**To:** design office
**Re:** Tracked scissor lift platform for the field crews

Our crews replace pumps and generator sets in parks, waterworks and building yards. The last hundred metres are grass, gravel or mud, and the set must then come up to plinth height. We want a battery-electric tracked carrier with a scissor lift table, which we build ourselves: 60 a year.

**Load**
- Payload 1,000 kg, its centre up to 350 mm above its base and within 75 mm of the deck's middle. At rest the table must hold 1.25 times that.
- Deck at least 1,400 x 800 mm, loaded from the side by crane or forklift. Loads are tied down with our 50 mm ratchet straps.
- A 150 kg technician may stand on any edge of the empty, lowered deck on level ground.

**Lift**
- Deck at most 760 mm high when lowered and at least 1,300 mm when raised; full-load rise within 25 s.
- Lifts on ground up to 2.5 degrees out of level.
- If a line or the power fails, the load must not drop. It must be possible to lower it by hand.

**Travel**
- At most 1,800 mm long and 1,150 mm wide, for gates; at most 650 kg empty, for our trailers.
- At least 0.35 m/s on the level. Climbs 7 degrees fully loaded with the table down, and turns on the spot.
- Ground clearance at least 60 mm between the tracks.
- Stands on that slope without power.

**Energy and control**
- 24 V on board, to suit our chargers and jump packs; 2 kW of drive power; two hours of mixed driving, lifting and standing.
- Radio control by a walking operator. Loss of signal, or a stop button on the machine, stops everything.

**Environment and service**
- Rain, mud and grit.
- Fuses within reach while the table is down; batteries changed in the field with hand tools.

**Design reasoning**

Positions are in mm: x from the deck's middle, front negative; z from the floor.

## 1. What the load asks for

I allow the payload's centre 100 mm from the deck's middle and 400 mm above it. With an empty machine of about 576 kg the total is 1,576 kg, or 15.5 kN. Four cases govern:

- climbing at 8 degrees, where the drives cut out
- turning on the spot
- lifting at both ends of the stroke
- tipping over the rear end of the tracks

## 2. One scissor stage over a low hull

The heights add up: hull top 317, carrier frame 45, base 5, then rollers, arms and deck, to 684 lowered. Arms of 1,471 mm between pins swing from 3.9 to 36.4 degrees and lift 775 mm, to 1,459.

A two-stage scissor would have shorter arms. With arms as deep as these, its second stage adds another 99 mm of closed pin height, which makes 783 against the 760 allowed.

The hull is 500 wide between the tracks, with its floor 70 above the ground. The carrier frame of 45 mm square tube sets the outline at 1,600 x 1,034.

## 3. The cylinder pushes between the arm frames

Payload, deck and half the arms make 11.4 kN. A cylinder that pushed the lower rollers along would need 11.4 x 1,468/99 = 169 kN at the start.

Set between the two arm frames, on tall lugs, its line passes 189 mm from the centre pivot when shut and 147 mm when raised:

- shut: 11.4 x 1,468/(2 x 189) = 44 kN
- raised: 11.4 x 1,184/(2 x 147) = 46 kN, or 91 bar in an 80 mm bore

The relief valve is sealed at 110 bar, which leaves about 52 kN after losses. At 3 L/min the 210 mm stroke takes 21 s. A velocity fuse in the port and a check valve hold the load; the lowering valve has a hand release.

The cylinder bends the cross tubes. Half its force, 22 kN x 0.34 m, gives 7.5 kN m and about 155 MPa at a corner of the 80 x 100 x 8 torque tube. With torsion and 1.25 times the payload I estimate 205 MPa, hence S355.

The arms are 15 mm S355 plate, at least 138 deep at the centre. With the payload off to one side, 3.7 kN x 0.66 m gives 51 MPa beside the torque tube. Each 40 mm centre pin takes about half the cylinder's force, some 36 MPa on its bush.

## 4. Drives that fit between the tracks

The sprocket pulls at a radius of 135 mm, at the track's cords.

- Slope: 15.5 kN x sin 8° + 10% rolling drag = 3.7 kN. Two sprockets at 270 N m give 4.0 kN.
- Turning on the spot, with friction 0.7: 0.7 x 15.5 x 700/(4 x 788) + 0.8 = 3.2 kN a track. The 500 N m peak gives 3.7 kN, for seconds at a time.
- Speed: 30 rpm gives 0.42 m/s.

A 1 kW motor of 3.2 N m through 100:1 delivers the 270 N m after losses. The reducer is rated 350 N m, 700 at peak.

Motors across the hull, in line with the sprockets, lose. Each side has 247 mm inside, and motor and brake take 216, which leaves 31 for the gearbox. So the motors lie lengthwise on right-angle hypoid reducers. Spring-applied brakes of 4 N m hold 2 x 400/0.135 = 5.9 kN against the slope's 2.2 kN.

The 40 mm C45 drive shaft runs on into an outboard flange bearing, so the reducer doesn't carry the track's pull alone.

## 5. Rigid track units, and weight kept forward

Five pairs of acetal wheels a side sit on a rigid keel. At walking pace I accept no springs. If one station took a side's whole 7.7 kN, its axle would see 3.9 kN x 40 mm at the keel, or 158 MPa.

The idler's discs pass between the road wheels with 2.5 mm to spare. The idler can therefore run 50 mm forward to fit the endless track.

The tracks bear from x -478 to 222, but the deck reaches 800. The batteries therefore lie as far forward as the drives allow, which puts the empty centre of mass at about x -44. The rear outriggers are upright plates beside the batteries, so that the rear battery can slide forward.

## 6. Deck and tie-down

A 3 mm sheet on seven tube ribs gives 1,600 x 942. Six milled 42CrMo4 loops pass a strap through a 54 mm opening. Angles under the deck keep it from drifting sideways off its rollers.

The front also has two square pockets and a U-shaped bracket.

## 7. Stopping, tilt and wiring

Key, stop button and the receiver's stop relay lie in series with every coil and the controller's enable. Opening any of them applies the brakes and shuts the valve.

A tilt switch bars lifting beyond 3 degrees, and driving too unless the table is down. At 8 degrees it stops the drives. With the table up or the machine beyond 3 degrees, it creeps at 0.15 m/s.

Leads run inside the hull through grommets, with glands for the isolator's two leads and sockets in the cover for the lift. The hose is clipped to the frame and hangs free from its last clip to the cylinder. Its elbow leads off across the cylinder's pivot axis, so the hose bends and doesn't twist.

## 8. Making 60 a year

No moulds or castings; the volume wouldn't use them.

- **Plates:** laser-cut and folded. Holes smaller than the plate is thick, and holes for threads, are drilled.
- **Tubes, angles, flat bar:** sawn. The arms' cross tubes get a 6 mm vent for welding.
- **Arms and lugs:** welded in pairs, then the seats are reamed or honed in line. Shims take up the frames' widths.
- **Scissor pins and roller stubs:** C45, turned, induction hardened, ground, chromed.
- **Tooth plates, idler discs:** milled aluminium, so that bore and rim run true.
- **Bought:** tracks, gearmotors, brakes, cylinder, power unit, batteries, switchgear, bearings.

## 9. Assembly and service

1. Weld and coat the hull, carrier frame, lift base, arm frames and deck.
2. Bolt in the gearmotors; fit idlers, shafts, sprockets, outboard bearings and road wheels; lay on and tension the tracks.
3. Fit batteries, electrics, panel, cover, lids and rear door.
4. Bolt on the carrier frame, power unit and lift base.
5. Lay in the outer arms, then the inner ones; pin them; fit the cylinder.
6. Pin the deck; fill and bleed.

For service, two props behind the lower rollers hold the empty deck up. The front battery lifts out through its hatch, and the rear one follows. The rear door opens onto the fuses with the table down.

## 10. Check against the brief

- **Payload 1,000 kg, 1.25 times at rest:** to be tested. By calculation the cylinder, the scissor's tubes, its arms and the carrier frame carry it; at 1.25 times the raised cylinder holds 56 kN, or 111 bar of its 180. As a lift starts, the lower rollers stand 279 mm behind the cross tube at x 439, the last one that rests on the hull. With 1,000 kg off the middle, one roller's 4.3 kN puts 4.3 x 631/352 = 7.7 kN on that tube, 0.17 m outside the hull's wall. In 2 mm S235, like the frame's other tubes, it would see 7,700 x 170/4,500 = 291 MPa, over the yield of 235. So this tube is 45 x 45 x 4 in S355, some 2 kg heavier: 7,700 x 170/7,400 = 177 MPa at the wall, half its yield. At the 16 mm holes for its bolt sleeves, 25 mm further out, it sees 7,700 x 144/5,000 = 222, and at most 1.25 x 222 = 277 with 1.25 times the payload, against 355. A load test must show how much the neighbouring tubes share. The weak spot that remains is the base angle's 5 mm flat leg, which takes rollers and rest pads between the frame's cross tubes. Its bending under a roller has to be worked out before release, and the leg stiffened if it yields.
- **Deck:** met; 1,600 x 942 against 1,400 x 800. A load on its side edge doesn't tip the machine: 1,000 kg x 9 mm against 576 x 462.
- **Straps:** they pass the loops' 54 x 5 mm openings; what a loop holds on its two M6 screws is to be tested.
- **150 kg on any edge:** met by calculation. The rear edge tips at 576 x 266/578 = 265 kg; I rate it at 200.
- **Heights, rise:** met by calculation; 684 (at most 760), 1,459 (at least 1,300), 21 s (at most 25).
- **Lifting at 2.5 degrees:** to be tested. I estimate tipping at 7 degrees raised and 12 lowered.
- **Line or power failure, hand lowering:** provided; to be tested.
- **Outline, clearance:** met; 1,600 x 1,034 within 1,800 x 1,150, and 70 clear of the ground for the 60 asked.
- **Mass 650 kg:** to be weighed. I budgeted 500; the groups add up to 97 + 134 + 31 + 33 + 125 + 57 + 34 + 63 = 574 with 2 mm walls in every cross tube; the rear one's 4 mm adds 2, which makes 576. The jacks, the guard, the splash baffle and any stiffening of the base angles must share the 74 kg that are left. None of them is in the model yet.
- **Speed, 7 degree climb, turning:** met by calculation; 0.42 m/s for 0.35, 4.0 kN against 3.4 at 7 degrees, 3.7 against 3.2 in the turn; soft ground to be tested.
- **Standing without power:** met by calculation; 5.9 kN against 2.2.
- **24 V, 2 kW:** met; two 12 V batteries in series, two 1 kW motors. Whether the charging inlet takes the crews' plugs has to be asked.
- **Two hours:** to be tested. The batteries hold 2.4 kWh, at best 1.2 kW on average; two hours at 2 kW would fail. The crews must tell us their mix, so that its average can be worked out.
- **Radio and stop:** provided; to be tested.
- **Rain, mud:** to be tested. The battery air slots are open, the lower row 100 mm above the ground beside a track. They need a splash baffle, which isn't in the model yet.
- **Fuses, batteries:** access met; the door opens 360 x 140 onto the fuses, the hatch 260 x 430 for a battery of 175 x 330; the battery change is to be tried.

Trade-offs, of which I accept only the second:

- Nothing senses where the load stands. Raised, with 500 kg on the rear half, a rearward push of some 600 N may tip the machine, so safe standing with the table raised is missed. Before release it must get rear jacks, interlocked with lifting and driving. That gives up the creep with the table raised and adds mass. Their place behind the tracks, their stroke and the switches that prove them down have to be worked out.
- The front edge alone tips at 576 x 434/322 = 776 kg, so full loads go on from the side.
- The arms pass each other unguarded, so protection from crushing is missed and people must keep clear. Before release a guard must close off the scissor on all four sides, with the lowering valve's hand release led out through it. Hand tools must open it for the props and the batteries. How it follows the 775 mm of lift and folds away under the lowered deck has to be worked out.

design.py (build123d, millimetres) builds the pieces and their assembly, and ends with product, the parts list, where each made piece names the folder of its shop programs. Its other words: bodies: what moves as one, the first standing still; joins: how the copies of a body hold; joints: a tree, each at 0 in the pose drawn; lifts_off: kept on by its weight, or free to be pulled out; stops: copies that meet at the end of a range; loops: pins that close a linkage; couples: gears, screws, belts and cables; rolls: how it runs on the floor; cables: drawn only; order: each copy with the way it comes from, and how far; show: about six seconds of the product at work; along: threaded on before the wire is fixed; in_place: wound, tied or threaded where it sits; carries: the load of its use; yearly: how many are made in a year; spec: the ratings, loads, sizes and flows of such a product; drives: what moves each axis; tools: tool points with their payload; unit: two parts of one bought reducer or screw. Part 1 of 4:

FILE: design.py
"""Tracked carrier with a hydraulic scissor table. Front is -x, left is -y; the table stands lowered."""
import cmath
import math

from build123d import *


SIDES = (-1, 1)
LOW = (Align.CENTER, Align.CENTER, Align.MIN)
HIGH = (Align.CENTER, Align.CENTER, Align.MAX)
PITCH = {3: 0.5, 4: 0.7, 5: 0.8, 6: 1, 8: 1.25, 10: 1.5, 12: 1.75, 16: 2}
CORE = {3: 2.5, 4: 3.3, 5: 4.2, 6: 5, 8: 6.8, 10: 8.5, 12: 10.2, 16: 14}
CLEAR = {3: 3.4, 4: 4.5, 5: 5.5, 6: 6.6, 8: 9, 10: 11, 12: 13.5, 16: 17.5}
CLINCH = {4: (5.4, 7.9, 2), 6: (8.7, 11, 4)}  # self-clinching nuts: hole, outside, height
VENT = 6  # vents closed tubes while they are welded
LEAD_IN = 0.5  # the chamfer at both ends of a seat in plate

# Tracks and wheels
TRACK_Y, TRACK_W, TRACK_T, TREAD_H = 394, 136, 23, 4
TRACK_LUGS, LUG_H, LUG_W, LUG_L, CORD = 31, 16, 32, 30, 5  # drive lugs, and the depth of the cords
SPROCKET_X, SPROCKET_R, IDLER_X, IDLER_R = -478, 130, 222, 112
SPROCKET_Z, IDLER_Z = TRACK_T + SPROCKET_R, TRACK_T + IDLER_R
DISC_T, LUG_WAY, TEETH, TOOTH_ROOT_R, TOOTH_TIP_R = 8, 35, 12, 7.5, 3  # side discs, and a tooth plate as wide as the way between them
WINDOW_AT, WINDOW_IN, WINDOW_OUT, SPOKE_W, TAB_W, TAB_R = 82, 58, 108, 34, 30, 86
HUB_D, HUB_L, FLANGE_D, FLANGE_T, SPROCKET_PCD = 60, 94, 104, 12, 84
HUB_END = TRACK_Y + LUG_WAY / 2 + DISC_T
SHAFT_D, COLLAR_D, SHAFT_IN, SHAFT_OUT, JOURNAL_D, SHAFT_WASHER = 40, 50, 172, 470, 20, (52, 8)
SHAFT_KEY, SHAFT_KEY_Y = (12, 8, 70, 5, 3.3), (211, 380)  # DIN 6885: width, height, length, depth in shaft and hub
IDLER_T, IDLER_WEB, IDLER_RIM_R, IDLER_SPIGOT, IDLER_PCD, IDLER_HALF = 12, 10, 92, 64, 82, 36  # the discs pass between the road wheels: 50 of slack travel
IDLER_WINDOW_AT, IDLER_WINDOW_IN, IDLER_WINDOW_OUT, IDLER_SPOKE, IDLER_WINDOW_R = 55, 49, 84, 36, 9
FORK_GAP, FORK_T, FORK_FRONT, FORK_LOW, FORK_TOP, FORK_R, STANDOFF_L, STANDOFF_AF = 80, 10, 97, 114, 193, 42, 26, 22
ROAD_X, ROAD_PITCH, ROAD_COUNT, ROAD_D, ROAD_W, ROAD_IN = -112, 90, 5, 84, 34, 32
ROAD_Z = TRACK_T + ROAD_D / 2
ROAD_XS = [ROAD_X + (k - 2) * ROAD_PITCH for k in range(ROAD_COUNT)]
ROAD_WEB, CAP_L = 7, 6  # the web between a wheel's two bearings
B6203, B6205 = (17, 40, 12, 24.4), (25, 52, 15, 33.6)  # bore, outside, width, inner ring
KEEL_T, KEEL_BELOW, KEEL_TIP, KEEL_BAR, KEEL_SCREW_Y, AXLE_D = 15, 18, 232, (25, 12), 57, 22
KEEL_BAR_XS = [ROAD_X + s * 1.5 * ROAD_PITCH for s in SIDES]

# Track frames
BEAM_FRONT, BEAM_REAR, BEAM_LOW, BEAM_H, BEAM_T, SHELF_T, SHELF_Y = -340, 45, 118, 71, 6, 5, 446
BEAM_Z, BEAM_TOP, KEEL_TOP = BEAM_LOW + BEAM_H / 2, BEAM_LOW + BEAM_H, BEAM_LOW - BEAM_T - KEEL_BAR[1]
SHELF_SLOT = (-196, 302)
DIRT_WINDOWS = ((-322, -232), (-160, 27))  # let dirt fall through the shelf
WALL_Y = BEAM_H / 2 + BEAM_T / 2
POST_X, POST_L, POST_T, GUIDE_L = -176, 77, 8, 107
ANCHOR_X, STEM, STEM_FRONT, STEM_END_T, ROD_FRONT, ROD_L = -260, (70, 70, 3), -50, 12, -290, 250
CARRIER_Y, CARRIER_T, CARRIER_R = 424, 12, 58  # the plate under the outboard bearing
STAY_FRONT, STAY_L, STAY_T, STAY_SCREW_X, STAY_BOLT_X, STAY_PITCH = -435, 130, 20, -325, -421, 24
STAY_Y = CARRIER_Y + CARRIER_T + STAY_T / 2
STAY_LOW_XS = (-337, -317)  # two screws from below keep the stay from swinging
UCFL_BOLTS, UCFL_FLANGE, UCFL_RING = 90, 12, 2.3  # UCFL204
OUTRIGGER, OUTRIGGER_X = (60, 45, 3), -300
WEB_X, WEB_T, WEB_IN, WEB_LOW, WEB_GROMMET_Y = 37, 6, 172, 84, 208  # the rear outriggers are plates, which leave the batteries a way forward

# Hull
HULL_FRONT, HULL_REAR, HULL_Y, HULL_LOW, HULL_TOP, HULL_T, HULL_FLANGE = -557, 462, 250, 70, 317, 3, 297
COVER_T, COVER_SCREW_XS, COVER_SCREW_Y = 2, (-535, -400, -89, 263, 560, 705), 278
HULL_IN, FLOOR_Z, TUB_TOP = HULL_Y - HULL_T, HULL_LOW + HULL_T, HULL_TOP - COVER_T
FRONT_T, POCKET_TUBE, POCKET_L, POCKET_Y, POCKET_Z = 5, (70, 70, 3), 50, 70, 135
EAR_T, EAR_L, EAR_YS, EAR_X, EAR_ZS = 15, 37, (162, 222), -582, (90, 160)
GUSSET_T, GUSSET_TIP, GUSSET_FLANGE, GUSSET_PAD, GUSSET_BOLT_X, GUSSET_BOLT_YS = 5, -771, 278, (27, 62), -784, (234, 268)
GUSSET_Y = EAR_YS[1] + EAR_T / 2
BOX_REAR, BOX_SLOPE, BOX_LOW = 729, (540, 674), 115
PANEL, PANEL_X, PANEL_Z, PANEL_SCREWS, BEZEL_W, BEZEL_T = (190, 118, 2), 586, 221, (172, 92), 8, 8
STOP_AT, KEY_AT, GAUGE_AT, METER_AT = (-2, 24), (10, -25), (56, -14), (-56, 20)
BLANK_AT, BLANK_SCREWS, BLANK_R, BLANK_T, MIDDLE_SCREW_X = (-51, -26), 62, 17, 2, -20
LOCATING_SCREWS = [(-8, -33), (56, -45.5)]  # beside key switch and gauge
LID_T, HULL_LID, BOX_LID, DOOR, DOOR_Z, LID_RIM, LID_PITCH = 2, (300, 470), (260, 470), (400, 180), 218, 20, 160
GASKET_T, GASKET_FITTED = 3, 2  # closed-cell foam under lids, door, panel and blanking plate
SEAL, SEAL_FITTED = (10, 30, 1.2), 1  # the rubber washer under the antenna
BULKHEAD_T, GROMMET_D, GROMMET_Y, GROMMET_ZS = 2, 40, 190, (272, 205)
RETURN_GROMMET, CHARGE_GROMMET = (-GROMMET_Y, 286), (-150, 245)
GLAND_HOLE, GLAND_XS, GLAND_Z, ANTENNA_AT, DRAIN_D, DRAIN_Y = 16.2, (355, 390), 294, (-225, 260), 8, 225
DRAIN_XS = (-535, -200, 440, 490)
AIR_SLOT, AIR_PITCH, AIR_COUNT, AIR_ZS = (25, 6), 20, 10, (288, 100)  # the batteries' air: out under the cover, in above the floor
INLET, INLET_AT, INLET_SCREW_PITCH = (25, 55, 40), (438, 245), 64
POWER_SOCKET_AT, POWER_THREAD, SIGNAL_SOCKETS = (-440, -20), 40, {"valve": (-390, -80), "upper switch": (-360, -70), "down switch": (-330, -60)}

# Drives
RATIO, REDUCER_HALF, REDUCER_PILOT, REDUCER_PCD, INPUT_RISE, INPUT_X = 100, 66, 80, 110, 75, 95
MOTOR_D, MOTOR_L, MOTOR_FLANGE, MOTOR_BOLTS, BRAKE_L, BRAKE_PCD = 120, 180, 124, 102, 36.3, 72
DRIVE_Y, MOTOR_X, MOTOR_Z = HULL_IN - REDUCER_HALF, SPROCKET_X + INPUT_X, SPROCKET_Z + INPUT_RISE
OUTPUT_END = DRIVE_Y - REDUCER_HALF - HULL_T

# Electrics
BATTERY, BATTERY_XS, POLE = (175, 330, 215), (-52.5, 122.5), (55, 130, 18)  # as far forward as the drives allow, against tipping backward
TRAY_X, TRAY_T, STRAP_XS, STRAP_W, STRAP_T, STRAP_STUD_Y = sum(BATTERY_XS) / 2, 2, (BATTERY_XS[0], 147), 25, 3, 190
FOAM, FOAM_FITTED, FOAM_Y = (STRAP_W, 40, 5), 3.5, 140  # pads that take up the batteries' tolerance
TRAY_HALF, TRAY_LIP = BATTERY[0] + FOAM_FITTED, 50
PLATE, PLATE_X, PLATE_Y, PLATE_Z, LEDGE = (252, 404, 3), 594, 36, 130, (20, 8)
PLATE_TOP, PLATE_SCREWS, PLATE_RELIEF = PLATE_Z + PLATE[2], (240, 384), (12, 220)
FOOT_T, FOOT_REACH, STUD_H = 3, 7, 10
FUSE_ATS, CABLE_CLIP_XS = {"main": (105, 272), "charge": (-10, 272), "control": (-10, 236)}, (130, 260)  # the fuses face the rear door
CONTROLLER, CONTACTOR, FUSE, CONVERTER, RECEIVER, TILT = (180, 130, 45), (45, 50, 80), (70, 30, 30), (70, 40, 22), (70, 80, 30), (45, 40, 25)
CONTROLLER_AT, CONTACTOR_AT, CONVERTER_AT, RECEIVER_AT, TILT_AT = (594, 150), ((518, 40), (590, 40)), (658, -10), (658, -95), (664, 45)
BOARD, BOARD_AT, BOARD_HOLES, BOARD_LIFT = (130, 100, 1.6), (545, -85), (120, 90), 10
PLUGS = {**{name: (-57, 13 * k - 32.5) for k, name in enumerate(("left brake", "charger", "valve", "upper switch", "down switch", "right brake"))},
         **{name: (19 * k - 34, -42) for k, name in enumerate(("meter", "stop", "key", "gauge", "converter"))},
         **{name: (19 * k - 34, 42) for k, name in enumerate(("supply", "main coil", "pump coil", "controller", "receiver"))},
         "radio stop": (58, -8), "tilt": (58, 22)}

# Carrier frame
LENGTH, FRAME_W, FRAME_TUBE, CROSS_XS, FRAME_BOLT_Y = 1600, 1034, (45, 45, 2), (-617, -265, 87, 439), 275
REAR_CROSS = (45, 45, 4)  # the last cross tube on the hull, which carries the lower rollers as a lift starts
FRAME_TOP, FRAME_Z = HULL_TOP + FRAME_TUBE[1], HULL_TOP + FRAME_TUBE[1] / 2
FRAME_X, FRAME_Y = (LENGTH - FRAME_TUBE[0]) / 2, (FRAME_W - FRAME_TUBE[0]) / 2
LID_XS = [(a + b) / 2 for a, b in zip(CROSS_XS[1:], CROSS_XS[2:])]
BOX_LID_X = (HULL_REAR + BOX_REAR) / 2
BRACKET, BRACKET_T = (160, 174, 49), 3
SWITCH_BOX, SWITCH_BOX_T, SWITCH_BOX_X, SWITCH_BOX_Y, KNOB_X, KNOB_Z = (64, 40, 65), 2, 481, -466, 471, 287
SLEEVES = {10: (16, 2.5), 12: (20, 3)}  # outside and wall, where a bolt goes through a tube
PUMP_TRAY, PUMP_TRAY_X = (290, 620, 3), -615
PUMP_X, PUMP_Y, PUMP_Z = -690, -90, FRAME_TOP + PUMP_TRAY[2]
PUMP_AXIS, VALVE_AXIS, MANIFOLD, TANK, NECK_L, PUMP_MOTOR = (115, 72), (28, 75), (185, 27, 145), (190, 262, 133), 63, (114, 190)
PUMP_SCREWS, MOTOR_EARS, VALVE_THREAD = (-22, 22), ((45, 45), (-45, -45)), 20
PUMP_FEET = ((40, 35), (195, 35), (40, 340), (195, 340))
HOSE_Y, HOSE_Z, HOSE_D, CLIP_REACH, CLIP_PILOT = -252, FRAME_TOP + 9.3, 14, 14, 3.8  # the hose runs beside the lids

# Lift base
BASE_W, BASE_ANGLE, BASE_WALL_T, ACCESS_D, BASE_HOLE = 900, (100, 70, 5), 5, 29, (17, 46, 22)
BASE_Z = FRAME_TOP + BASE_ANGLE[2]
WEEP = (385, 6.5, 3)
FOOT, FOOT_L, FOOT_X = (65, 65, 6), 68, 689
PAD = (30, 15)
PROP, PROP_X, PROP_Y, PROP_L, PROP_TAIL, PROP_LIFT, PROP_SEAT = (25, 15), 773, 419, 298, 21.7, 27, 10.2
PROP_SPRING, PROP_SPRING_FITTED = (12.2, 25, 1.5), 1.78  # DIN 2093 A 25: 2.05 high when free, 2 kN as fitted
SENSOR_AT, SENSOR_Y, SENSOR_T, SENSOR_TIP = ((-645, 434), (-330, 390)), 356, 4, 369.5  # upper limit and deck-down switch

# Scissor
PIVOT_X, ROLLER_X, RISE, TRAVEL, ROLLER_D, ROLLER_W = -750, 718, 99, 775, 70, 26
LOW_Z = BASE_Z + ROLLER_D / 2
HIGH_Z, CENTRE_X, CENTRE_Z, HALF = LOW_Z + RISE, (PIVOT_X + ROLLER_X) / 2, LOW_Z + RISE / 2, (ROLLER_X - PIVOT_X) / 2
ARM_L = math.hypot(2 * HALF, RISE)
SWING = math.degrees(math.asin((RISE + TRAVEL) / ARM_L) - math.asin(RISE / ARM_L))
ROLLER_RUN = 2 * HALF - math.sqrt(ARM_L ** 2 - (RISE + TRAVEL) ** 2)
ARM_T, ARM_END_R, ARM_HALF_H, ARM_KNEE, INNER_Y, ARM_GAP = 15, 31, 65, 540, 379, 2.5
OUTER_Y = INNER_Y + ARM_T + ARM_GAP
ARM_HOLE, INNER_FLAT, FLAT_L = (496, -5, 38), 130, 40
PIN_D, PIN_L, BUSH_D, CENTRE_D, CENTRE_BUSH_D, BUSH_PRESS, KEEPER_R = 25, 86, 28, 40, 44, 0.08, 27
LUG_T, LUG_R, LUG_GAP, BOSS_D, BOSS_L, BOSS_PIN, SPRING_PIN = 10, 35, 23.4, 45, 19, 12, (6, 50)
BUSH_FLANGE, SHIM_T = 1.5, 2.5  # the shims, 0 to 5 a side, take up the welded frames' widths
LUG_Y = (LUG_GAP + LUG_T) / 2
BOSS_Y = LUG_GAP / 2 + LUG_T
WASHER_D, WASHER_T, END_FLOAT, NUT_WASHER = 76, 5, 0.3, (50, 8)
STUB_COLLAR, STUB_L = 2, 38
STUB_PIN = STUB_COLLAR + ROLLER_W + 0.5 + SPRING_PIN[0] / 2
THRUST_TUBE, THRUST_AT = (120, 60, 8), (638, 403)
TORQUE_TUBE, TORQUE_AT = (80, 100, 8), (62, 441)
TIE_TUBE, TIE_ATS = (40, 40, 2.5), ((-440, 455), (620, 490))
RAM_A, RAM_B, RAM_CLOSED, RAM_BORE, RAM_ROD, RAM_TUBE, RAM_PIN, RAM_EYE_W, RAM_NECK = (535, 428), (114, 602), 450, 80, 45, 95, 35, 46, 45
RAM_LUG_T, RAM_LUG_R, RAM_LUG_Y, RAM_PORT, EYE_BUSH = 15, 42, 31, 80, (39, 30)
SADDLE_W, SADDLE_PLAY = 15, 0.8  # the rod lugs' legs beside the torque tube
ELBOW_R, ELBOW_DROP, ELBOW_REACH, ELBOW_DIP = 16, 50, 48, 35  # the hose's elbow points forward, this many degrees below the cylinder's axis
RAM_L = math.dist(RAM_A, RAM_B)
RAM_WAY = ((RAM_B[0] - RAM_A[0]) / RAM_L, 0, (RAM_B[1] - RAM_A[1]) / RAM_L)
RAM_A_ARM, RAM_B_ARM = (complex(x - CENTRE_X, z - CENTRE_Z) for x, z in (RAM_A, RAM_B))
RAM_RAISED = RAM_B_ARM * cmath.rect(1, math.radians(2 * SWING)) - RAM_A_ARM
STROKE, RAM_SWING = abs(RAM_RAISED) - RAM_L, math.degrees(cmath.phase(RAM_RAISED / (RAM_B_ARM - RAM_A_ARM)))

# Deck
DECK_W, DECK_T, EDGE_T, DECK_GAP = 942, 3, 3, 10
RIB, RIB_PITCH, RIB_COUNT, RIB_PAD, DECK_SCREW_Y, SCREW_ROOM, KEY_HOLE = (30, 45, 2), 220, 7, (20, 40, DECK_GAP), 432, 12, 20
RIB_XS = [RIB_PITCH * (k - RIB_COUNT // 2) for k in range(RIB_COUNT)]
RAIL, RAIL_L, RAIL_X = (30, 20), 390, 575
SIDE_GUIDE, SIDE_GUIDE_L, SIDE_PLAY = (20, 40, 4), 360, 3  # beside the inner arms' tips, so that the rails stay on the rollers
UPPER, UPPER_R, END_T, END_DROP, END_FLAT = (100, 70, 3), 8, 3, 24, 360
UPPER_LOW = HIGH_Z + ROLLER_D / 2 + RAIL[1]
UPPER_TOP, UPPER_Y = UPPER_LOW + UPPER[1], (DECK_W - UPPER[0]) / 2
UPPER_CROSS, UPPER_CROSS_XS = (60, 45, 2), (-760, 0)
RIB_LOW = UPPER_TOP + DECK_GAP
DECK_Z = RIB_LOW + RIB[1]
LOOP, LOOP_XS, LOOP_SCREWS, LOOP_CROWN, LOOP_SLOT, LOOP_PASS, LOOP_R = (130, 22, 4), (-566, 30, 566), 112, (84, 15), (54, 12), 5, 3
LOOP_Z = RIB_LOW + RIB[1] / 2


# Outlines and features that the pieces share

def contour(*corners):
    """A polygon; a corner's third number is its radius."""
    with BuildSketch() as sketch:
        Polygon(*[c[:2] for c in corners], align=None)
        for corner in corners:
            if len(corner) > 2:
                fillet(sketch.vertices().sort_by_distance(corner[:2])[0], corner[2])
    return sketch.sketch


def tangents(*circles):
    """For each circle (x, y, r), taken anticlockwise: the directions in which a taut band arrives and leaves."""
    ways = [math.atan2(b[1] - a[1], b[0] - a[0]) + math.asin((a[2] - b[2]) / math.dist(a[:2], b[:2])) for a, b in zip(circles, circles[1:] + circles[:1])]
    return [(ways[k - 1], ways[k - 1] + (ways[k] - ways[k - 1]) % math.tau) for k in range(len(circles))]


def rim(circle, way):
    return circle[0] + circle[2] * math.sin(way), circle[1] - circle[2] * math.cos(way)


def wrap(*circles):
    """The outline of a band round circles (x, y, r); r = 0 is a corner."""
    turns = tangents(*circles)
    with BuildSketch() as sketch:
        with BuildLine():
            for k, (circle, (come, go)) in enumerate(zip(circles, turns)):
                Line(rim(circles[k - 1], come), rim(circle, come))
                if circle[2]:
                    ThreePointArc(rim(circle, come), rim(circle, (come + go) / 2), rim(circle, go))
        make_face()
    return sketch.sketch


def fold(path, t, r):
    """The section of a bent sheet that lies to the left of path, with inside radius r."""
    points = [complex(*p) for p in path]
    ways = [(b - a) / abs(b - a) for a, b in zip(points, points[1:])]
    near, far = [], []
    for p, come, go in zip(points, ways[:1] + ways, ways + ways[-1:]):
        turn = (go / come).imag
        q = p + 1j * t * (come + go) / (1 + (go / come).real)
        radii = [(), ()] if abs(turn) < 1e-9 else [(r + t,), (r,)] if turn > 0 else [(r,), (r + t,)]
        near.append((p.real, p.imag, *radii[0]))
        far.append((q.real, q.imag, *radii[1]))
    return contour(*near, *far[::-1])


def half_section(*points):
    """The section of a turned piece from (diameter, z); a third number chamfers that corner."""
    with BuildSketch(Plane.XZ) as sketch:
        Polygon(*[(p[0] / 2, p[1]) for p in points], align=None)
        for p in points:
            if len(p) > 2:
                chamfer(sketch.vertices().sort_by_distance((p[0] / 2, p[1]))[0], p[2])
    return sketch.sketch


def tube_section(size, plane, r=None):
    w, h, wall = size
    with BuildSketch(plane) as sketch:
        RectangleRounded(w, h, r or 2 * wall)
        RectangleRounded(w - 2 * wall, h - 2 * wall, (r or 2 * wall) - wall, mode=Mode.SUBTRACT)
    return sketch.sketch


def windows(at, inner, outer, spoke, radius, tab=None):
    """Three windows between straight spokes, each with a tab (width, radius) from the rim if given."""
    with BuildSketch() as sketch:
        Circle(outer)
        Circle(inner, mode=Mode.SUBTRACT)
        with PolarLocations(outer, 3, at + 60):
            Rectangle(2 * outer, spoke, mode=Mode.SUBTRACT)
        if tab:
            with PolarLocations(outer, 3, at):
                Rectangle(2 * (outer - tab[1]), tab[0], mode=Mode.SUBTRACT)
        fillet(sketch.vertices(), radius)
    return sketch.sketch


def holes(d, places, depth=None):
    with Locations(*places):
        Hole(d / 2, depth)


def seats(d, places, t):
    """Through holes in a plate of thickness t, with a lead-in on both sides."""
    with Locations(*[face for x, y in places for face in (Pos(x, y, t), under(x, y, 0))]):
        CounterSinkHole(d / 2, d / 2 + LEAD_IN, t, 90)


def tapped(d, places, depth):
    """Blind tapped holes, drilled three pitches deeper than their thread."""
    holes(d, places, depth)
    holes(CORE[d], places, depth + 3 * PITCH[d])


def grid(a, b, x=0, y=0):
    return [(x + s * a / 2, y + t * b / 2) for s in SIDES for t in SIDES]


def ring(pcd, count, start=0):
    return [(pcd / 2 * math.cos(a), pcd / 2 * math.sin(a)) for a in (math.radians(start + 360 * k / count) for k in range(count))]


def facing(point, way, x_way=(1, 0, 0)):
    return Location(Plane(point, x_dir=x_way, z_dir=way))


def outward(s, x, y, z):
    """On side s, with its own z pointing out of the machine."""
    return facing((x, s * y, z), (0, s, 0))


def inward(s, x, y, z):
    return facing((x, s * y, z), (0, -s, 0))


def under(x, y, z):
    return facing((x, y, z), (0, 0, -1))


def rearward(x, y, z):
    return facing((x, y, z), (1, 0, 0), (0, 1, 0))


def forward(x, y, z):
    return facing((x, y, z), (-1, 0, 0), (0, -1, 0))


def upright(x, y, z, t=0):
    """A plate of thickness t that stands lengthwise, its middle at y."""
    return facing((x, y + t / 2, z), (0, -1, 0))


def rim_screws(size, x=0, y=0):
    """Evenly spaced along the middle of a lid's rim."""
    spans = [side - LID_RIM for side in size]
    xs, ys = ([span * (k / steps - 0.5) for k in range(steps + 1)] for span in spans for steps in [math.ceil(span / LID_PITCH)])
    return [(x + a, y + b) for a in xs for b in ys if a in (xs[0], xs[-1]) or b in (ys[0], ys[-1])]


def hatch(size):
    """The opening under a lid."""
    with BuildSketch(mode=Mode.PRIVATE) as opening:
        RectangleRounded(size[0] - 2 * LID_RIM, size[1] - 2 * LID_RIM, 5)
    return opening.sketch


def feet(size):
    """The screw holes of a boxed unit."""
    return grid(size[0] + 2 * FOOT_REACH, size[1] - 30) if size[1] > 100 else [(s * (size[0] / 2 + FOOT_REACH), 0) for s in SIDES]


def studs(size, count):
    """The terminals on top of a boxed unit."""
    return [((k - (count - 1) / 2) * size[0] / count, 0) for k in range(count)]


UNITS = [(CONTROLLER, CONTROLLER_AT), *[(CONTACTOR, p) for p in CONTACTOR_AT], (CONVERTER, CONVERTER_AT), (RECEIVER, RECEIVER_AT), (TILT, TILT_AT)]
UNIT_SCREWS = [(p[0] + x, p[1] + y) for size, p in UNITS for x, y in feet(size)]
PANEL_HOLES = grid(*PANEL_SCREWS) + [(MIDDLE_SCREW_X, -PANEL_SCREWS[1] / 2)]
BLANK_HOLES = [(BLANK_AT[0] + s * BLANK_SCREWS / 2, BLANK_AT[1]) for s in SIDES]
BOARD_SCREWS = grid(*BOARD_HOLES) + [(0, s * 20) for s in SIDES]
STANDOFFS = [(BOARD_AT[0] + x, BOARD_AT[1] + y) for x, y in BOARD_SCREWS]
FUSE_STUDS = [(y + foot, z) for y, z in FUSE_ATS.values() for foot, _ in feet(FUSE)]
MOTOR_LEAD_Z = GROMMET_ZS[1] + 4
CLIP_STUDS = [(s, x, MOTOR_LEAD_Z - CLIP_REACH) for s in SIDES for x in CABLE_CLIP_XS]
STRAP_STUDS = [(x, s * STRAP_STUD_Y) for x in STRAP_XS for s in SIDES]
FRAME_BOLTS = [(x, s * FRAME_BOLT_Y) for x in CROSS_XS[1:] for s in SIDES]
GUSSET_BOLTS = [(GUSSET_BOLT_X, s * y) for s in SIDES for y in GUSSET_BOLT_YS]
COVER_SCREWS = [(x, s * COVER_SCREW_Y) for x in COVER_SCREW_XS for s in SIDES]
TUB_NUTS = [p for p in COVER_SCREWS if p[0] < HULL_REAR]
HATCHES = [*[(HULL_LID, x) for x in LID_XS], (BOX_LID, BOX_LID_X)]
LID_SCREWS = [p for size, x in HATCHES for p in rim_screws(size, x)]
DOOR_SCREWS = rim_screws(DOOR, 0, DOOR_Z)
DRAINS = [(x, s * DRAIN_Y) for x in DRAIN_XS for s in SIDES]
BULKHEAD_GROMMETS = [RETURN_GROMMET, CHARGE_GROMMET, (-GROMMET_Y, GROMMET_ZS[1]), *[(GROMMET_Y, z) for z in GROMMET_ZS]]
INLET_SCREWS = [(INLET_AT[0], INLET_AT[1] + s * INLET_SCREW_PITCH / 2) for s in SIDES]


# Hull

def make_tub():
    with BuildPart() as tub:
        half = [(HULL_FLANGE, TUB_TOP), (HULL_IN, TUB_TOP), (HULL_IN, FLOOR_Z)]
        section = fold(half + [(-y, z) for y, z in half[::-1]], HULL_T, HULL_T)
        extrude(Plane.YZ.offset(HULL_FRONT) * section, HULL_REAR - HULL_FRONT, dir=(1, 0, 0))
        with BuildSketch(Plane.XZ):
            with Locations((SPROCKET_X, SPROCKET_Z)):
                Circle(REDUCER_PILOT / 2 + 0.25)
                with Locations(*ring(REDUCER_PCD, 4, 45)):
                    Circle(CLEAR[10] / 2)
            with Locations((OUTRIGGER_X, BEAM_LOW + OUTRIGGER[1] / 2)):
                RectangleRounded(OUTRIGGER[0] + 0.4, OUTRIGGER[1] + 0.4, 2 * OUTRIGGER[2])
            with Locations((WEB_X + WEB_T / 2, (WEB_LOW + BEAM_TOP) / 2)):
                Rectangle(WEB_T + 0.6, BEAM_TOP - WEB_LOW + 0.6)
            with Locations(*[(x, z) for s, x, z in CLIP_STUDS if s > 0]):
                Circle(5 / 2)
            with Locations((GLAND_XS[1], GLAND_Z)):  # a gland on the left, the breather on the right
                Circle(GLAND_HOLE / 2)
        extrude(amount=HULL_Y, both=True, mode=Mode.SUBTRACT)
        with BuildSketch(Plane.XZ):  # left side only: second gland, charging inlet
            with Locations((GLAND_XS[0], GLAND_Z)):
                Circle(GLAND_HOLE / 2)
            with Locations(INLET_AT):
                RectangleRounded(INLET[0] + 0.6, INLET[1] + 0.6, 3)
            with Locations(*INLET_SCREWS):
                Circle(4 / 2)
        extrude(amount=HULL_Y, mode=Mode.SUBTRACT)
        with BuildSketch(Plane.XZ):  # right side only: air slots, between the frame's cross tubes
            with Locations(*zip(LID_XS, AIR_ZS)), GridLocations(AIR_PITCH, 0, AIR_COUNT, 1):
                SlotOverall(*AIR_SLOT, rotation=90)
        extrude(amount=-HULL_Y, mode=Mode.SUBTRACT)
        holes(CLEAR[10], FRAME_BOLTS)
        holes(CLINCH[6][0], TUB_NUTS)
        holes(6, STRAP_STUDS)
        holes(DRAIN_D, [p for p in DRAINS if p[0] < HULL_REAR])
    return tub.part


def make_front_plate():
    with BuildPart() as plate:
        with BuildSketch():
            with Locations((0, HULL_LOW)):
                Rectangle(2 * HULL_Y, TUB_TOP - HULL_LOW, align=(Align.CENTER, Align.MIN))
            with Locations(*[(s * POCKET_Y, POCKET_Z) for s in SIDES]):
                RectangleRounded(POCKET_TUBE[0] + 0.4, POCKET_TUBE[1] + 0.4, 2 * POCKET_TUBE[2], mode=Mode.SUBTRACT)
        extrude(amount=FRONT_T)
    return plate.part


def make_pocket_tube():
    with BuildPart() as tube:
        extrude(tube_section(POCKET_TUBE, Plane.YZ), POCKET_L)
    return tube.part


def make_pocket_end():  # shuts the pocket off from the hull
    with BuildPart() as end:
        with BuildSketch():
            RectangleRounded(POCKET_TUBE[0] - 2, POCKET_TUBE[1] - 2, 5)
        extrude(amount=BULKHEAD_T)
    return end.part


def make_ear():
    root, top = HULL_FRONT - FRONT_T, HULL_TOP - GUSSET_T
    with BuildPart() as ear:
        extrude(contour((root - EAR_L, HULL_LOW, 18), (root, HULL_LOW), (root, top), (root - EAR_L, top, 5)), EAR_T)
        holes(CLEAR[10], [(EAR_X, z) for z in EAR_ZS])
    return ear.part


def make_right_gusset():
    root, knee = HULL_FRONT - FRONT_T - 1, HULL_TOP - 3 * GUSSET_T
    with BuildPart() as gusset:
        section = fold([(GUSSET_FLANGE, HULL_TOP), (GUSSET_Y, HULL_TOP), (GUSSET_Y, HULL_LOW + 4)], GUSSET_T, 6)
        extrude(Plane.YZ.offset(GUSSET_TIP) * section, root - GUSSET_TIP, dir=(1, 0, 0))
        with BuildSketch(Plane.XZ):
            Polygon((GUSSET_TIP, knee), (GUSSET_TIP, HULL_LOW), (EAR_X - 4, HULL_LOW), align=None)
            with Locations(*[(EAR_X, z) for z in EAR_ZS]):
                Circle(CLEAR[10] / 2)
        extrude(amount=-GUSSET_FLANGE, mode=Mode.SUBTRACT)
    return gusset.part


def make_left_gusset():
    with BuildPart() as gusset:
        add(mirror(make_right_gusset(), Plane.XZ, mode=Mode.PRIVATE))
    return gusset.part


def make_gusset_pad():
    with BuildPart() as pad:
        Box(*GUSSET_PAD, GUSSET_T, align=(Align.MAX, Align.CENTER, Align.MIN))
        holes(CLEAR[10], [(GUSSET_BOLT_X - GUSSET_TIP, y - sum(GUSSET_BOLT_YS) / 2) for y in GUSSET_BOLT_YS])
    return pad.part


def make_bulkhead():
    with BuildPart() as bulkhead:
        extrude(contour((-HULL_IN, FLOOR_Z, 4), (HULL_IN, FLOOR_Z, 4), (HULL_IN, TUB_TOP), (-HULL_IN, TUB_TOP)), BULKHEAD_T)
        holes(GROMMET_D, BULKHEAD_GROMMETS)
        holes(4, FUSE_STUDS)
    return bulkhead.part


BOX_LINE = [(HULL_REAR, HULL_LOW), (BOX_SLOPE[0], HULL_LOW), (BOX_SLOPE[1], BOX_LOW), (BOX_REAR, BOX_LOW), (BOX_REAR, TUB_TOP)]


def make_box_floor():
    with BuildPart() as floor:
        extrude(Plane.XZ * fold(BOX_LINE, HULL_T, HULL_T), HULL_IN, both=True)
        holes(10, [rearward(BOX_REAR, *ANTENNA_AT)], 2 * HULL_T)  # antenna
        extrude(rearward(BOX_REAR, 0, DOOR_Z) * hatch(DOOR), -HULL_T, mode=Mode.SUBTRACT)
        holes(CLINCH[6][0], [rearward(BOX_REAR, y, z) for y, z in DOOR_SCREWS], 2 * HULL_T)
        holes(DRAIN_D, [p for p in DRAINS if p[0] > HULL_REAR])
    return floor.part


def make_right_box_side():
    with BuildPart() as side:
        section = fold([(HULL_FLANGE, TUB_TOP), (HULL_IN, TUB_TOP), (HULL_IN, HULL_LOW)], HULL_T, HULL_T)
        extrude(Plane.YZ.offset(HULL_REAR) * section, BOX_REAR - HULL_REAR, dir=(1, 0, 0))
        extrude(Plane.XZ * contour(*BOX_LINE[1:4], (BOX_REAR, HULL_LOW)), HULL_FLANGE, both=True, mode=Mode.SUBTRACT)
        holes(CLINCH[6][0], [(x, y) for x, y in COVER_SCREWS if x > HULL_REAR and y > 0])
    return side.part


def panel_window():
    with BuildSketch(mode=Mode.PRIVATE) as window:
        RectangleRounded(PANEL[0] - 16, PANEL[1] - 20, 24)
        with Locations((MIDDLE_SCREW_X, -PANEL[1] / 2)):
            SlotOverall(40, 14, rotation=90, mode=Mode.SUBTRACT)
    return window.sketch


def make_left_box_side():
    with BuildPart() as side:
        add(mirror(make_right_box_side(), Plane.XZ, mode=Mode.PRIVATE))
        with BuildSketch(Plane.XZ):
            with Locations((PANEL_X, PANEL_Z)):
                add(panel_window())
                with Locations(*PANEL_HOLES):
                    Circle(CLINCH[4][0] / 2)
        extrude(amount=HULL_Y, mode=Mode.SUBTRACT)
    return side.part


def make_panel_gasket():
    with BuildPart() as gasket:
        with BuildSketch():
            RectangleRounded(*PANEL[:2], 3)
            add(panel_window(), mode=Mode.SUBTRACT)
        extrude(amount=GASKET_T)
        holes(CLEAR[4], PANEL_HOLES)
    return gasket.part


def make_bezel():
    with BuildPart() as bezel:
        with BuildSketch():
            RectangleRounded(PANEL[0] + 4 + 2 * BEZEL_W, PANEL[1] + 4 + 2 * BEZEL_W, 6)
            RectangleRounded(PANEL[0] + 4, PANEL[1] + 4, 4, mode=Mode.SUBTRACT)
        extrude(amount=BEZEL_T)
    return bezel.part


def make_panel():
    with BuildPart() as panel:
        with BuildSketch():
            RectangleRounded(*PANEL[:2], 3)
        extrude(amount=PANEL[2])
        holes(22.3, [STOP_AT, KEY_AT, METER_AT, BLANK_AT])  # IEC 60947-5-1, 22 mm devices
        holes(52.4, [GAUGE_AT])  # 52 mm instrument
        holes(CLEAR[4], PANEL_HOLES)
        holes(CLINCH[4][0], BLANK_HOLES)
        holes(3, LOCATING_SCREWS)
    return panel.part


def blank(t):
    end = BLANK_SCREWS / 2
    with BuildPart() as plate:
        extrude(wrap((-end, 0, 5), (0, 10 - BLANK_R, 10), (end, 0, 5), (0, BLANK_R - 10, 10)), t)
        holes(CLEAR[4], [(s * end, 0) for s in SIDES])
    return plate.part


def make_blanking_plate():
    """Covers the hole for a wired pendant's socket."""
    return blank(BLANK_T)


def make_blanking_gasket():
    return blank(GASKET_T)


def make_ledge():
    with BuildPart() as ledge:
        Box(LEDGE[0], PLATE[1], LEDGE[1], align=HIGH)
        holes(5, [((PLATE_SCREWS[0] - (BOX_REAR - HULL_T - HULL_REAR - LEDGE[0])) / 2, s * PLATE_SCREWS[1] / 2) for s in SIDES])
    return ledge.part


def make_electrics_plate():
    with BuildPart() as plate:
        with BuildSketch():
            with Locations((PLATE_X, PLATE_Y)):
                RectangleRounded(*PLATE[:2], 5)
            with Locations((PLATE_X - PLATE[0] / 2, sum(y for y, _ in FUSE_STUDS[:4]) / 4)):
                RectangleRounded(*PLATE_RELIEF, 5, mode=Mode.SUBTRACT)  # passes the fuses' studs
        extrude(amount=PLATE[2])
        holes(CLEAR[5], grid(*PLATE_SCREWS, PLATE_X, PLATE_Y))
        holes(CLEAR[3], STANDOFFS)
        holes(CLINCH[4][0], UNIT_SCREWS)
    return plate.part


def make_logic_board():
    with BuildPart() as board:
        with BuildSketch():
            Rectangle(*BOARD[:2])
        extrude(amount=BOARD[2])
        holes(3.2, BOARD_SCREWS)
    return board.part


def make_hull_cover():
    """One sheet over hull and control box, laid on a bead of sealant; the frame's bolts go through it."""
    with BuildPart() as cover:
        with BuildSketch():
            with Locations((HULL_FRONT - FRONT_T, 0)):
                RectangleRounded(BOX_REAR - HULL_FRONT + FRONT_T, 2 * HULL_FLANGE, 5, align=(Align.MIN, Align.CENTER))
            for size, x in HATCHES:
                add(Pos(x, 0) * hatch(size), mode=Mode.SUBTRACT)
        extrude(amount=COVER_T)
        holes(CLEAR[10], FRAME_BOLTS)
        holes(CLEAR[6], COVER_SCREWS)
        holes(CLINCH[6][0], LID_SCREWS)
        holes(GLAND_HOLE, SIGNAL_SOCKETS.values())
        holes(POWER_THREAD + 0.4, [POWER_SOCKET_AT])
    return cover.part


def lid(size, t):
    with BuildPart() as cover:
        with BuildSketch():
            RectangleRounded(*size, 10)
        extrude(amount=t)
        holes(CLEAR[6], rim_screws(size))
    return cover.part


def lid_gasket(size):
    with BuildPart() as gasket:
        add(lid(size, GASKET_T))
        extrude(hatch(size), GASKET_T, mode=Mode.SUBTRACT)
    return gasket.part


def make_hull_lid():
    return lid(HULL_LID, LID_T)


def make_box_lid():
    return lid(BOX_LID, LID_T)


def make_rear_door():  # the way to fuses, contactors and plugs while the table is down
    return lid(DOOR, LID_T)


def make_hull_gasket():
    return lid_gasket(HULL_LID)


def make_box_gasket():
    return lid_gasket(BOX_LID)


def make_door_gasket():
    return lid_gasket(DOOR)


def make_battery_tray():
    """With the table on its props, the front battery lifts out through the front hatch; the rear one then slides forward and follows."""
    half = TRAY_HALF + TRAY_T
    with BuildPart() as tray:
        extrude(Plane.XZ * fold([(-half, TRAY_LIP), (-half, 0), (half, 0), (half, TRAY_LIP)], TRAY_T, TRAY_T), BATTERY[1] / 2, both=True)
        with BuildSketch():
            with Locations(*[(x - TRAY_X, 0) for x in BATTERY_XS]):
                RectangleRounded(BATTERY[0] - 50, BATTERY[1] - 50, 10)
        extrude(amount=TRAY_T, mode=Mode.SUBTRACT)
    return tray.part


def make_battery_strap():
    half = [(STRAP_STUD_Y + 14, 0), (BATTERY[1] / 2 + 0.5, 0), (BATTERY[1] / 2 + 0.5, TRAY_T + BATTERY[2] + FOAM_FITTED)]
    with BuildPart() as strap:
        extrude(Plane.YZ * fold([(-y, z) for y, z in half] + half[::-1], STRAP_T, STRAP_T), STRAP_W / 2, both=True)
        holes(CLEAR[6], [(0, s * STRAP_STUD_Y) for s in SIDES])
    return strap.part


def make_outrigger():
    with BuildPart() as tube:
        extrude(tube_section((OUTRIGGER[1], OUTRIGGER[0], OUTRIGGER[2]), Plane.ZX), TRACK_Y - WALL_Y - BEAM_T / 2, both=True)
        holes(VENT, [(0, 0, OUTRIGGER[1] / 2)], 2 * OUTRIGGER[2])
    return tube.part


def make_outrigger_web():
    """A post inside the hull's wall, and through the wall an arm to the track frame."""
    tip, top = TRACK_Y - WALL_Y - BEAM_T / 2, TUB_TOP - 2 * HULL_T
    with BuildPart() as web:
        extrude(contour((WEB_IN, FLOOR_Z), (HULL_IN - 4, FLOOR_Z), (HULL_IN, FLOOR_Z + 4), (HULL_IN, WEB_LOW), (HULL_Y + 4, WEB_LOW), (TRACK_Y - TRACK_W / 2 - 4, BEAM_LOW), (tip, BEAM_LOW),
                        (tip, BEAM_TOP), (HULL_IN, BEAM_TOP), (HULL_IN, top), (WEB_IN, top, 25)), WEB_T)
        holes(GROMMET_D, [(WEB_GROMMET_Y, z) for z in GROMMET_ZS])
    return web.part


# Track frames; their plates are drawn for the right side, about the track's middle

def make_beam_floor():
    edge, tab, root = TRACK_W / 2, STAY_LOW_XS[0] - 13, STAY_Y - STAY_T / 2 - 2 - TRACK_Y
    with BuildPart() as floor:
        extrude(contour((BEAM_FRONT, -edge, 3), (BEAM_REAR, -edge, 3), (BEAM_REAR, edge, 3), (tab, edge, 8), (tab, root, 5), (BEAM_FRONT, root, 3)), BEAM_T)
        holes(CLEAR[10], [(x, s * KEEL_SCREW_Y) for x in KEEL_BAR_XS for s in SIDES] + [(x, STAY_Y - TRACK_Y) for x in STAY_LOW_XS])
    return floor.part


def make_beam_shelf():
    inner, outer, tab = HULL_Y - TRACK_Y, SHELF_Y - TRACK_Y, STAY_Y + STAY_T / 2 + 2 - TRACK_Y
    with BuildPart() as shelf:
        with BuildSketch():
            add(contour((BEAM_FRONT, inner), (BEAM_REAR, inner), (BEAM_REAR, outer, 3), (STAY_FRONT + STAY_L + 10, outer), (STAY_FRONT + STAY_L, tab), (BEAM_FRONT, tab, 3)))
            with Locations((SHELF_SLOT[0], SHELF_SLOT[1] - TRACK_Y)):
                SlotOverall(48, 16, mode=Mode.SUBTRACT)
            for front, rear in DIRT_WINDOWS:
                with Locations(((front + rear) / 2, inner + 28)):
                    RectangleRounded(rear - front, 36, 12, mode=Mode.SUBTRACT)
        extrude(amount=SHELF_T)
        holes(14, [(x, -KEEL_SCREW_Y) for x in KEEL_BAR_XS])  # for the driver of the keel's inner screws
        holes(CLEAR[10], [(STAY_SCREW_X, STAY_Y - TRACK_Y)])
    return shelf.part


def make_beam_wall():
    with BuildPart() as wall:
        Box(BEAM_REAR - BEAM_FRONT, BEAM_H, BEAM_T, align=LOW)
    return wall.part


def make_beam_guide():
    with BuildPart() as guide:
        Box(GUIDE_L, BEAM_H, BEAM_T, align=LOW)
    return guide.part


def make_beam_post():
    with BuildPart() as post:
        Box(POST_L, BEAM_H, POST_T, align=LOW)
    return post.part


def make_anchor():
    with BuildPart() as anchor:
        Box(BEAM_H, BEAM_H, FORK_T, align=LOW)
        Hole(CLEAR[16] / 2)
    return anchor.part


def make_fork_stem():
    with BuildPart() as stem:
        extrude(tube_section(STEM, Plane.YZ), FORK_FRONT - STEM_FRONT)
    return stem.part


def make_stem_end():
    with BuildPart() as end:
        with BuildSketch():
            RectangleRounded(STEM[0] - 4, STEM[1] - 4, 4)
        extrude(amount=STEM_END_T)
        Hole(16 / 2)
    return end.part


def make_fork_bridge():
    with BuildPart() as bridge:
        Box(FORK_GAP, FORK_TOP - FORK_LOW, FORK_T, align=LOW)
    return bridge.part


def make_fork_cheek():
    front, low, top = FORK_FRONT - IDLER_X, FORK_LOW - IDLER_Z, FORK_TOP - IDLER_Z
    with BuildPart() as cheek:
        extrude(wrap((front, low, 0), (-54, low, 0), (0, 0, FORK_R), (-32, top - 30, 30), (front, top, 0)), FORK_T)
        Hole(CLEAR[12] / 2)
    return cheek.part


def make_bearing_stay():
    with BuildPart() as stay:
        Box(STAY_L, BEAM_H, STAY_T, align=(Align.MIN, Align.CENTER, Align.MIN))
        holes(CLEAR[8], [(STAY_BOLT_X - STAY_FRONT, k * STAY_PITCH + SPROCKET_Z - BEAM_Z) for k in (-1, 0, 1)])
        tapped(10, [facing((x - STAY_FRONT, s * BEAM_H / 2, STAY_T / 2), (0, s, 0)) for s, xs in ((-1, STAY_LOW_XS), (1, [STAY_SCREW_X])) for x in xs], 20)
    return stay.part


def make_bearing_plate():
    tail = STAY_BOLT_X - SPROCKET_X
    with BuildPart() as plate:
        extrude(wrap((0, 0, CARRIER_R), (tail + 2, -STAY_PITCH - 1, 10), (tail + 2, STAY_PITCH + 1, 10)), CARRIER_T)
        Hole(SHAFT_D / 2 + 2)
        holes(10, [(0, s * UCFL_BOLTS / 2) for s in SIDES])  # UCFL204
        holes(8, [(tail, k * STAY_PITCH) for k in (-1, 0, 1)])
    return plate.part


def make_keel():
    """Its ends turn up as skids, clear of the drive lugs where an obstacle lifts the track."""
    half = [(ROAD_XS[-1] - ROAD_X, 0, KEEL_BELOW), (KEEL_TIP - 5, 0, 5), (ROAD_XS[-1] - ROAD_X, KEEL_TOP - ROAD_Z - 20, 20)]
    with BuildPart() as keel:
        extrude(wrap(*half, *[(-x, z, r) for x, z, r in half[::-1]]), KEEL_T)
        seats(AXLE_D, [(x - ROAD_X, 0) for x in ROAD_XS], KEEL_T)
    return keel.part


def make_keel_bar():
    with BuildPart() as bar:
        Box(KEEL_BAR[0], TRACK_W, KEEL_BAR[1], align=LOW)
        holes(10, [(0, s * KEEL_SCREW_Y) for s in SIDES])
    return bar.part


# Wheels

WHEEL_SEATS = (0, B6203[2] + ROAD_WEB)
CAP_SEAT = WHEEL_SEATS[1] + B6203[2]
AXLE_END = ROAD_IN + CAP_SEAT - 0.5

def make_road_axle():
    seat, body, press = B6203[0] + 0.01, AXLE_D - 0.5, AXLE_D + 0.05
    with BuildPart() as axle:
        revolve(half_section((0, -AXLE_END), (seat, -AXLE_END, 0.5), (seat, -ROAD_IN), (body, -ROAD_IN), (body, -KEEL_T / 2 - 1), (press, -KEEL_T / 2), (press, KEEL_T / 2),
                             (27, KEEL_T / 2), (27, KEEL_T / 2 + 4, 0.5), (body, KEEL_T / 2 + 4), (body, ROAD_IN), (seat, ROAD_IN), (seat, AXLE_END, 0.5), (0, AXLE_END)))
        tapped(10, [(0, 0, s * AXLE_END) for s in SIDES], 18)
    return axle.part


def make_road_wheel():
    seat = B6203[1] - 0.09  # two bearings 6203, with the web captive between them
    with BuildPart() as wheel:
        revolve(half_section((seat, 0, 0.5), (ROAD_D, 0, 2), (ROAD_D, ROAD_W, 2), (52, ROAD_W, 1), (52, CAP_SEAT), (seat, CAP_SEAT, 0.5), (seat, WHEEL_SEATS[1]), (35, WHEEL_SEATS[1]), (35, B6203[2]), (seat, B6203[2])))
    return wheel.part


def make_wheel_spacer():
    with BuildPart() as spacer:
        revolve(half_section((17.5, 0), (24, 0, 0.3), (24, ROAD_WEB, 0.3), (17.5, ROAD_WEB)))
    return spacer.part


def make_wheel_cap():
    with BuildPart() as cap:
        revolve(half_section((10.5, 0), (22, 0, 0.3), (22, 1), (44, 1), (44, 3, 0.5), (26, 3), (26, CAP_L, 1), (10.5, CAP_L)))
    return cap.part


def make_drive_shaft():
    """It reaches two diameters into the reducer's hollow output, which is clamped between its collar and an end washer."""
    groove, ring_face = HUB_END + 0.1, CARRIER_Y + CARRIER_T + UCFL_RING
    d, journal = SHAFT_D - 0.02, JOURNAL_D - 0.01
    with BuildPart() as shaft:
        revolve(half_section((0, SHAFT_IN), (d, SHAFT_IN, 1), (d, HULL_Y), (COLLAR_D, HULL_Y, 0.5), (COLLAR_D, HUB_END - HUB_L, 0.5), (d, HUB_END - HUB_L), (d, groove), (37.5, groove), (37.5, groove + 1.85), (d, groove + 1.85),
                             (d, groove + 6, 0.5), (26, groove + 6), (26, ring_face), (journal, ring_face), (journal, SHAFT_OUT, 1), (0, SHAFT_OUT)))  # circlip DIN 471
        tapped(12, [under(0, 0, SHAFT_IN)], 28)
        with BuildSketch(Plane.YZ.offset(SHAFT_D / 2 - SHAFT_KEY[3])):
            with Locations(*[(0, y) for y in SHAFT_KEY_Y]):
                SlotOverall(SHAFT_KEY[2], SHAFT_KEY[0], rotation=90)
        extrude(amount=SHAFT_KEY[1], mode=Mode.SUBTRACT)
    return shaft.part


def make_shaft_washer():
    return make_ring(CLEAR[12], *SHAFT_WASHER)


HUB_FLANGE = HUB_L - 2 * DISC_T - LUG_WAY - FLANGE_T


def make_sprocket_hub():
    with BuildPart() as hub:
        revolve(half_section((SHAFT_D, 0, 1), (HUB_D, 0, 1), (HUB_D, HUB_FLANGE), (FLANGE_D, HUB_FLANGE, 0.5), (FLANGE_D, HUB_FLANGE + FLANGE_T, 0.5), (HUB_D, HUB_FLANGE + FLANGE_T), (HUB_D, HUB_L, 1), (SHAFT_D, HUB_L, 0.5)))
        Box(SHAFT_D / 2 + SHAFT_KEY[4], SHAFT_KEY[0], HUB_L, align=(Align.MIN, Align.CENTER, Align.MIN), mode=Mode.SUBTRACT)
        holes(CLEAR[8], ring(SPROCKET_PCD, 6))
    return hub.part


def sprocket_disc(screw_hole):
    with BuildPart() as disc:
        Cylinder(SPROCKET_R, DISC_T, align=LOW)
        extrude(windows(WINDOW_AT, WINDOW_IN, WINDOW_OUT, SPOKE_W, 3, (TAB_W, TAB_R)), DISC_T, mode=Mode.SUBTRACT)
        Hole(HUB_D / 2 + 0.2)
        holes(screw_hole, ring(SPROCKET_PCD, 6))
    return disc.part


def make_outer_disc():
    return sprocket_disc(8)


def make_inner_disc():
    return sprocket_disc(CLEAR[8])


def make_tooth_plate():
    """Its rounded teeth bear on the whole width of the track's lugs."""
    root, mouth = SPROCKET_R - LUG_H - 2, SPROCKET_R + 2
    with BuildPart() as plate:
        with BuildSketch() as outline:
            Circle(SPROCKET_R)
            with PolarLocations(0, TEETH):
                add(contour((root, -LUG_L / 4 - 1.5, TOOTH_ROOT_R), (mouth, -LUG_L / 2 - 3), (mouth, LUG_L / 2 + 3), (root, LUG_L / 4 + 1.5, TOOTH_ROOT_R)), mode=Mode.SUBTRACT)
            fillet([v for v in outline.vertices() if abs(math.hypot(v.X, v.Y) - SPROCKET_R) < 1e-3], TOOTH_TIP_R)
            add(windows(WINDOW_AT, WINDOW_IN, root - 14, SPOKE_W, 8), mode=Mode.SUBTRACT)
        extrude(amount=LUG_WAY)
        Hole(HUB_D / 2 + 0.1)
        holes(CLEAR[8], ring(SPROCKET_PCD, 6))
    return plate.part


IDLER_BOLTS = ring(IDLER_PCD, 3, IDLER_WINDOW_AT + 60)
IDLER_SEAT = IDLER_HALF - B6205[2]


def make_idler_disc():
    with BuildPart() as disc:
        Cylinder(IDLER_R, IDLER_T, align=LOW)
        with Locations((0, 0, IDLER_WEB)):
            Cylinder(IDLER_RIM_R, IDLER_T, align=LOW, mode=Mode.SUBTRACT)
        extrude(windows(0, IDLER_WINDOW_IN, IDLER_WINDOW_OUT, IDLER_SPOKE, IDLER_WINDOW_R), IDLER_T, mode=Mode.SUBTRACT)
        Hole(IDLER_SPIGOT / 2 + 0.1)
        holes(CLEAR[6], ring(IDLER_PCD, 3, 60))
    return disc.part


def make_idler_hub():
    half = [(46, IDLER_SEAT), (B6205[1] - 0.02, IDLER_SEAT), (B6205[1] - 0.02, IDLER_HALF, 0.5), (IDLER_SPIGOT, IDLER_HALF, 1), (IDLER_SPIGOT, LUG_WAY / 2), (98, LUG_WAY / 2, 0.5)]  # bearings 6205
    with BuildPart() as hub:
        revolve(half_section(*half, *[(p[0], -p[1], *p[2:]) for p in half[::-1]]))
        holes(CLEAR[6], IDLER_BOLTS)
    return hub.part


IDLER_AXLE_END = FORK_GAP / 2 - 0.3


def make_idler_axle():
    half = [(31, IDLER_SEAT), (B6205[0] + 0.01, IDLER_SEAT), (B6205[0] + 0.01, IDLER_AXLE_END, 1), (0, IDLER_AXLE_END)]
    with BuildPart() as axle:
        revolve(half_section(*half, *[(p[0], -p[1], *p[2:]) for p in half[::-1]]))
        tapped(12, [(0, 0, s * IDLER_AXLE_END) for s in SIDES], 24)
    return axle.part


def make_idler_spacer():
    with BuildPart() as spacer:
        revolve(half_section((25.2, 0), (32, 0), (32, FORK_GAP / 2 - IDLER_HALF, 0.3), (25.2, FORK_GAP / 2 - IDLER_HALF, 0.3)))
    return spacer.part


def make_axle_standoff():
    with BuildPart() as standoff:
        with BuildSketch():
            RegularPolygon(STANDOFF_AF / 2, 6, major_radius=False)
        extrude(amount=STANDOFF_L)
        Hole(CLEAR[12] / 2)
    return standoff.part


# Carrier frame

def mitred_tube(length):
    with BuildPart() as tube:
        extrude(tube_section(FRAME_TUBE, Plane.YZ), length / 2, both=True)
        for s in SIDES:
            split(bisect_by=Plane((s * (length - FRAME_TUBE[0]) / 2, 0, 0), z_dir=(-s, -1, 0)))
    return tube.part


def make_frame_side():
    with BuildPart() as side:
        add(mitred_tube(LENGTH))
        holes(SLEEVES[12][0], [(s * FOOT_X, 0) for s in SIDES])
    return side.part


def make_frame_end():
    with BuildPart() as end:
        add(mitred_tube(FRAME_W))
        holes(SLEEVES[10][0], [(y, GUSSET_BOLT_X + FRAME_X) for _, y in GUSSET_BOLTS])
    return end.part


def make_frame_cross_tube():
    with BuildPart() as tube:
        extrude(tube_section(FRAME_TUBE, Plane.YZ), FRAME_W / 2 - FRAME_TUBE[0], both=True)
        holes(SLEEVES[10][0], [(s * FRAME_BOLT_Y, 0) for s in SIDES])
        holes(CLIP_PILOT, [(HOSE_Y + CLIP_REACH, 0, FRAME_TUBE[1] / 2)], 2 * FRAME_TUBE[2])  # hose clip
    return tube.part


def make_rear_cross_tube():
    with BuildPart() as tube:
        extrude(tube_section(REAR_CROSS, Plane.YZ), FRAME_W / 2 - FRAME_TUBE[0], both=True)
        holes(SLEEVES[10][0], [(s * FRAME_BOLT_Y, 0) for s in SIDES])
    return tube.part


def sleeve(bolt):
    outside, wall = SLEEVES[bolt]
    with BuildPart() as tube:
        Cylinder(outside / 2, FRAME_TUBE[1], align=LOW)
        Hole(outside / 2 - wall)
    return tube.part


def make_frame_sleeve():
    return sleeve(10)


def make_foot_sleeve():
    return sleeve(12)


def make_pump_tray():
    with BuildPart() as tray:
        with BuildSketch():
            with Locations((PUMP_TRAY_X, 0)):
                RectangleRounded(*PUMP_TRAY[:2], 5)
            with Locations((PUMP_X + TANK[0] / 2, PUMP_Y + NECK_L + TANK[1] / 2)):
                RectangleRounded(TANK[0] - 40, TANK[1] - 40, 10, mode=Mode.SUBTRACT)  # under the tank
        extrude(amount=PUMP_TRAY[2])
        holes(CLINCH[6][0], [(PUMP_X + x, PUMP_Y + y) for x, y in PUMP_FEET])
        holes(CLEAR[10], [(CROSS_XS[0], s * (FRAME_BOLT_Y + 22)) for s in SIDES])  # plug welds
    return tray.part


def make_front_bracket():
    long, wide, high = BRACKET
    with BuildPart() as bracket:
        extrude(fold([(long, wide / 2), (0, wide / 2), (0, -wide / 2), (long, -wide / 2)], BRACKET_T, BRACKET_T), high)
        with Locations((0, 0, high)):
            Box(4 * BRACKET_T, wide - 18, 12, mode=Mode.SUBTRACT)
        holes(4, [facing((x, 0, 7), (0, 1, 0)) for x in (35, 46)])
    return bracket.part


def make_switch_box():
    wide, deep, high = SWITCH_BOX
    with BuildPart() as box:
        extrude(fold([(-wide / 2, deep), (-wide / 2, 0), (wide / 2, 0), (wide / 2, deep)], SWITCH_BOX_T, SWITCH_BOX_T), -high)
        holes(20.4, [facing((KNOB_X - SWITCH_BOX_X, 0, KNOB_Z - HULL_TOP), (0, 1, 0))])
    return box.part


# Lift base

def angle_section(size, plane):
    w, h, wall = size
    return plane * contour((0, 0), (w, 0), (w, wall), (wall, wall), (wall, h), (0, h))


def make_left_base_angle():
    with BuildPart() as angle:
        extrude(angle_section(BASE_ANGLE, Plane.YZ), LENGTH / 2 - BASE_WALL_T, both=True)
        holes(ACCESS_D, [facing((PIVOT_X, 0, LOW_Z - FRAME_TOP), (0, 1, 0))], 2 * BASE_ANGLE[2])
        holes(PROP_SEAT, [(PROP_X, BASE_W / 2 - PROP_Y)])
    return angle.part
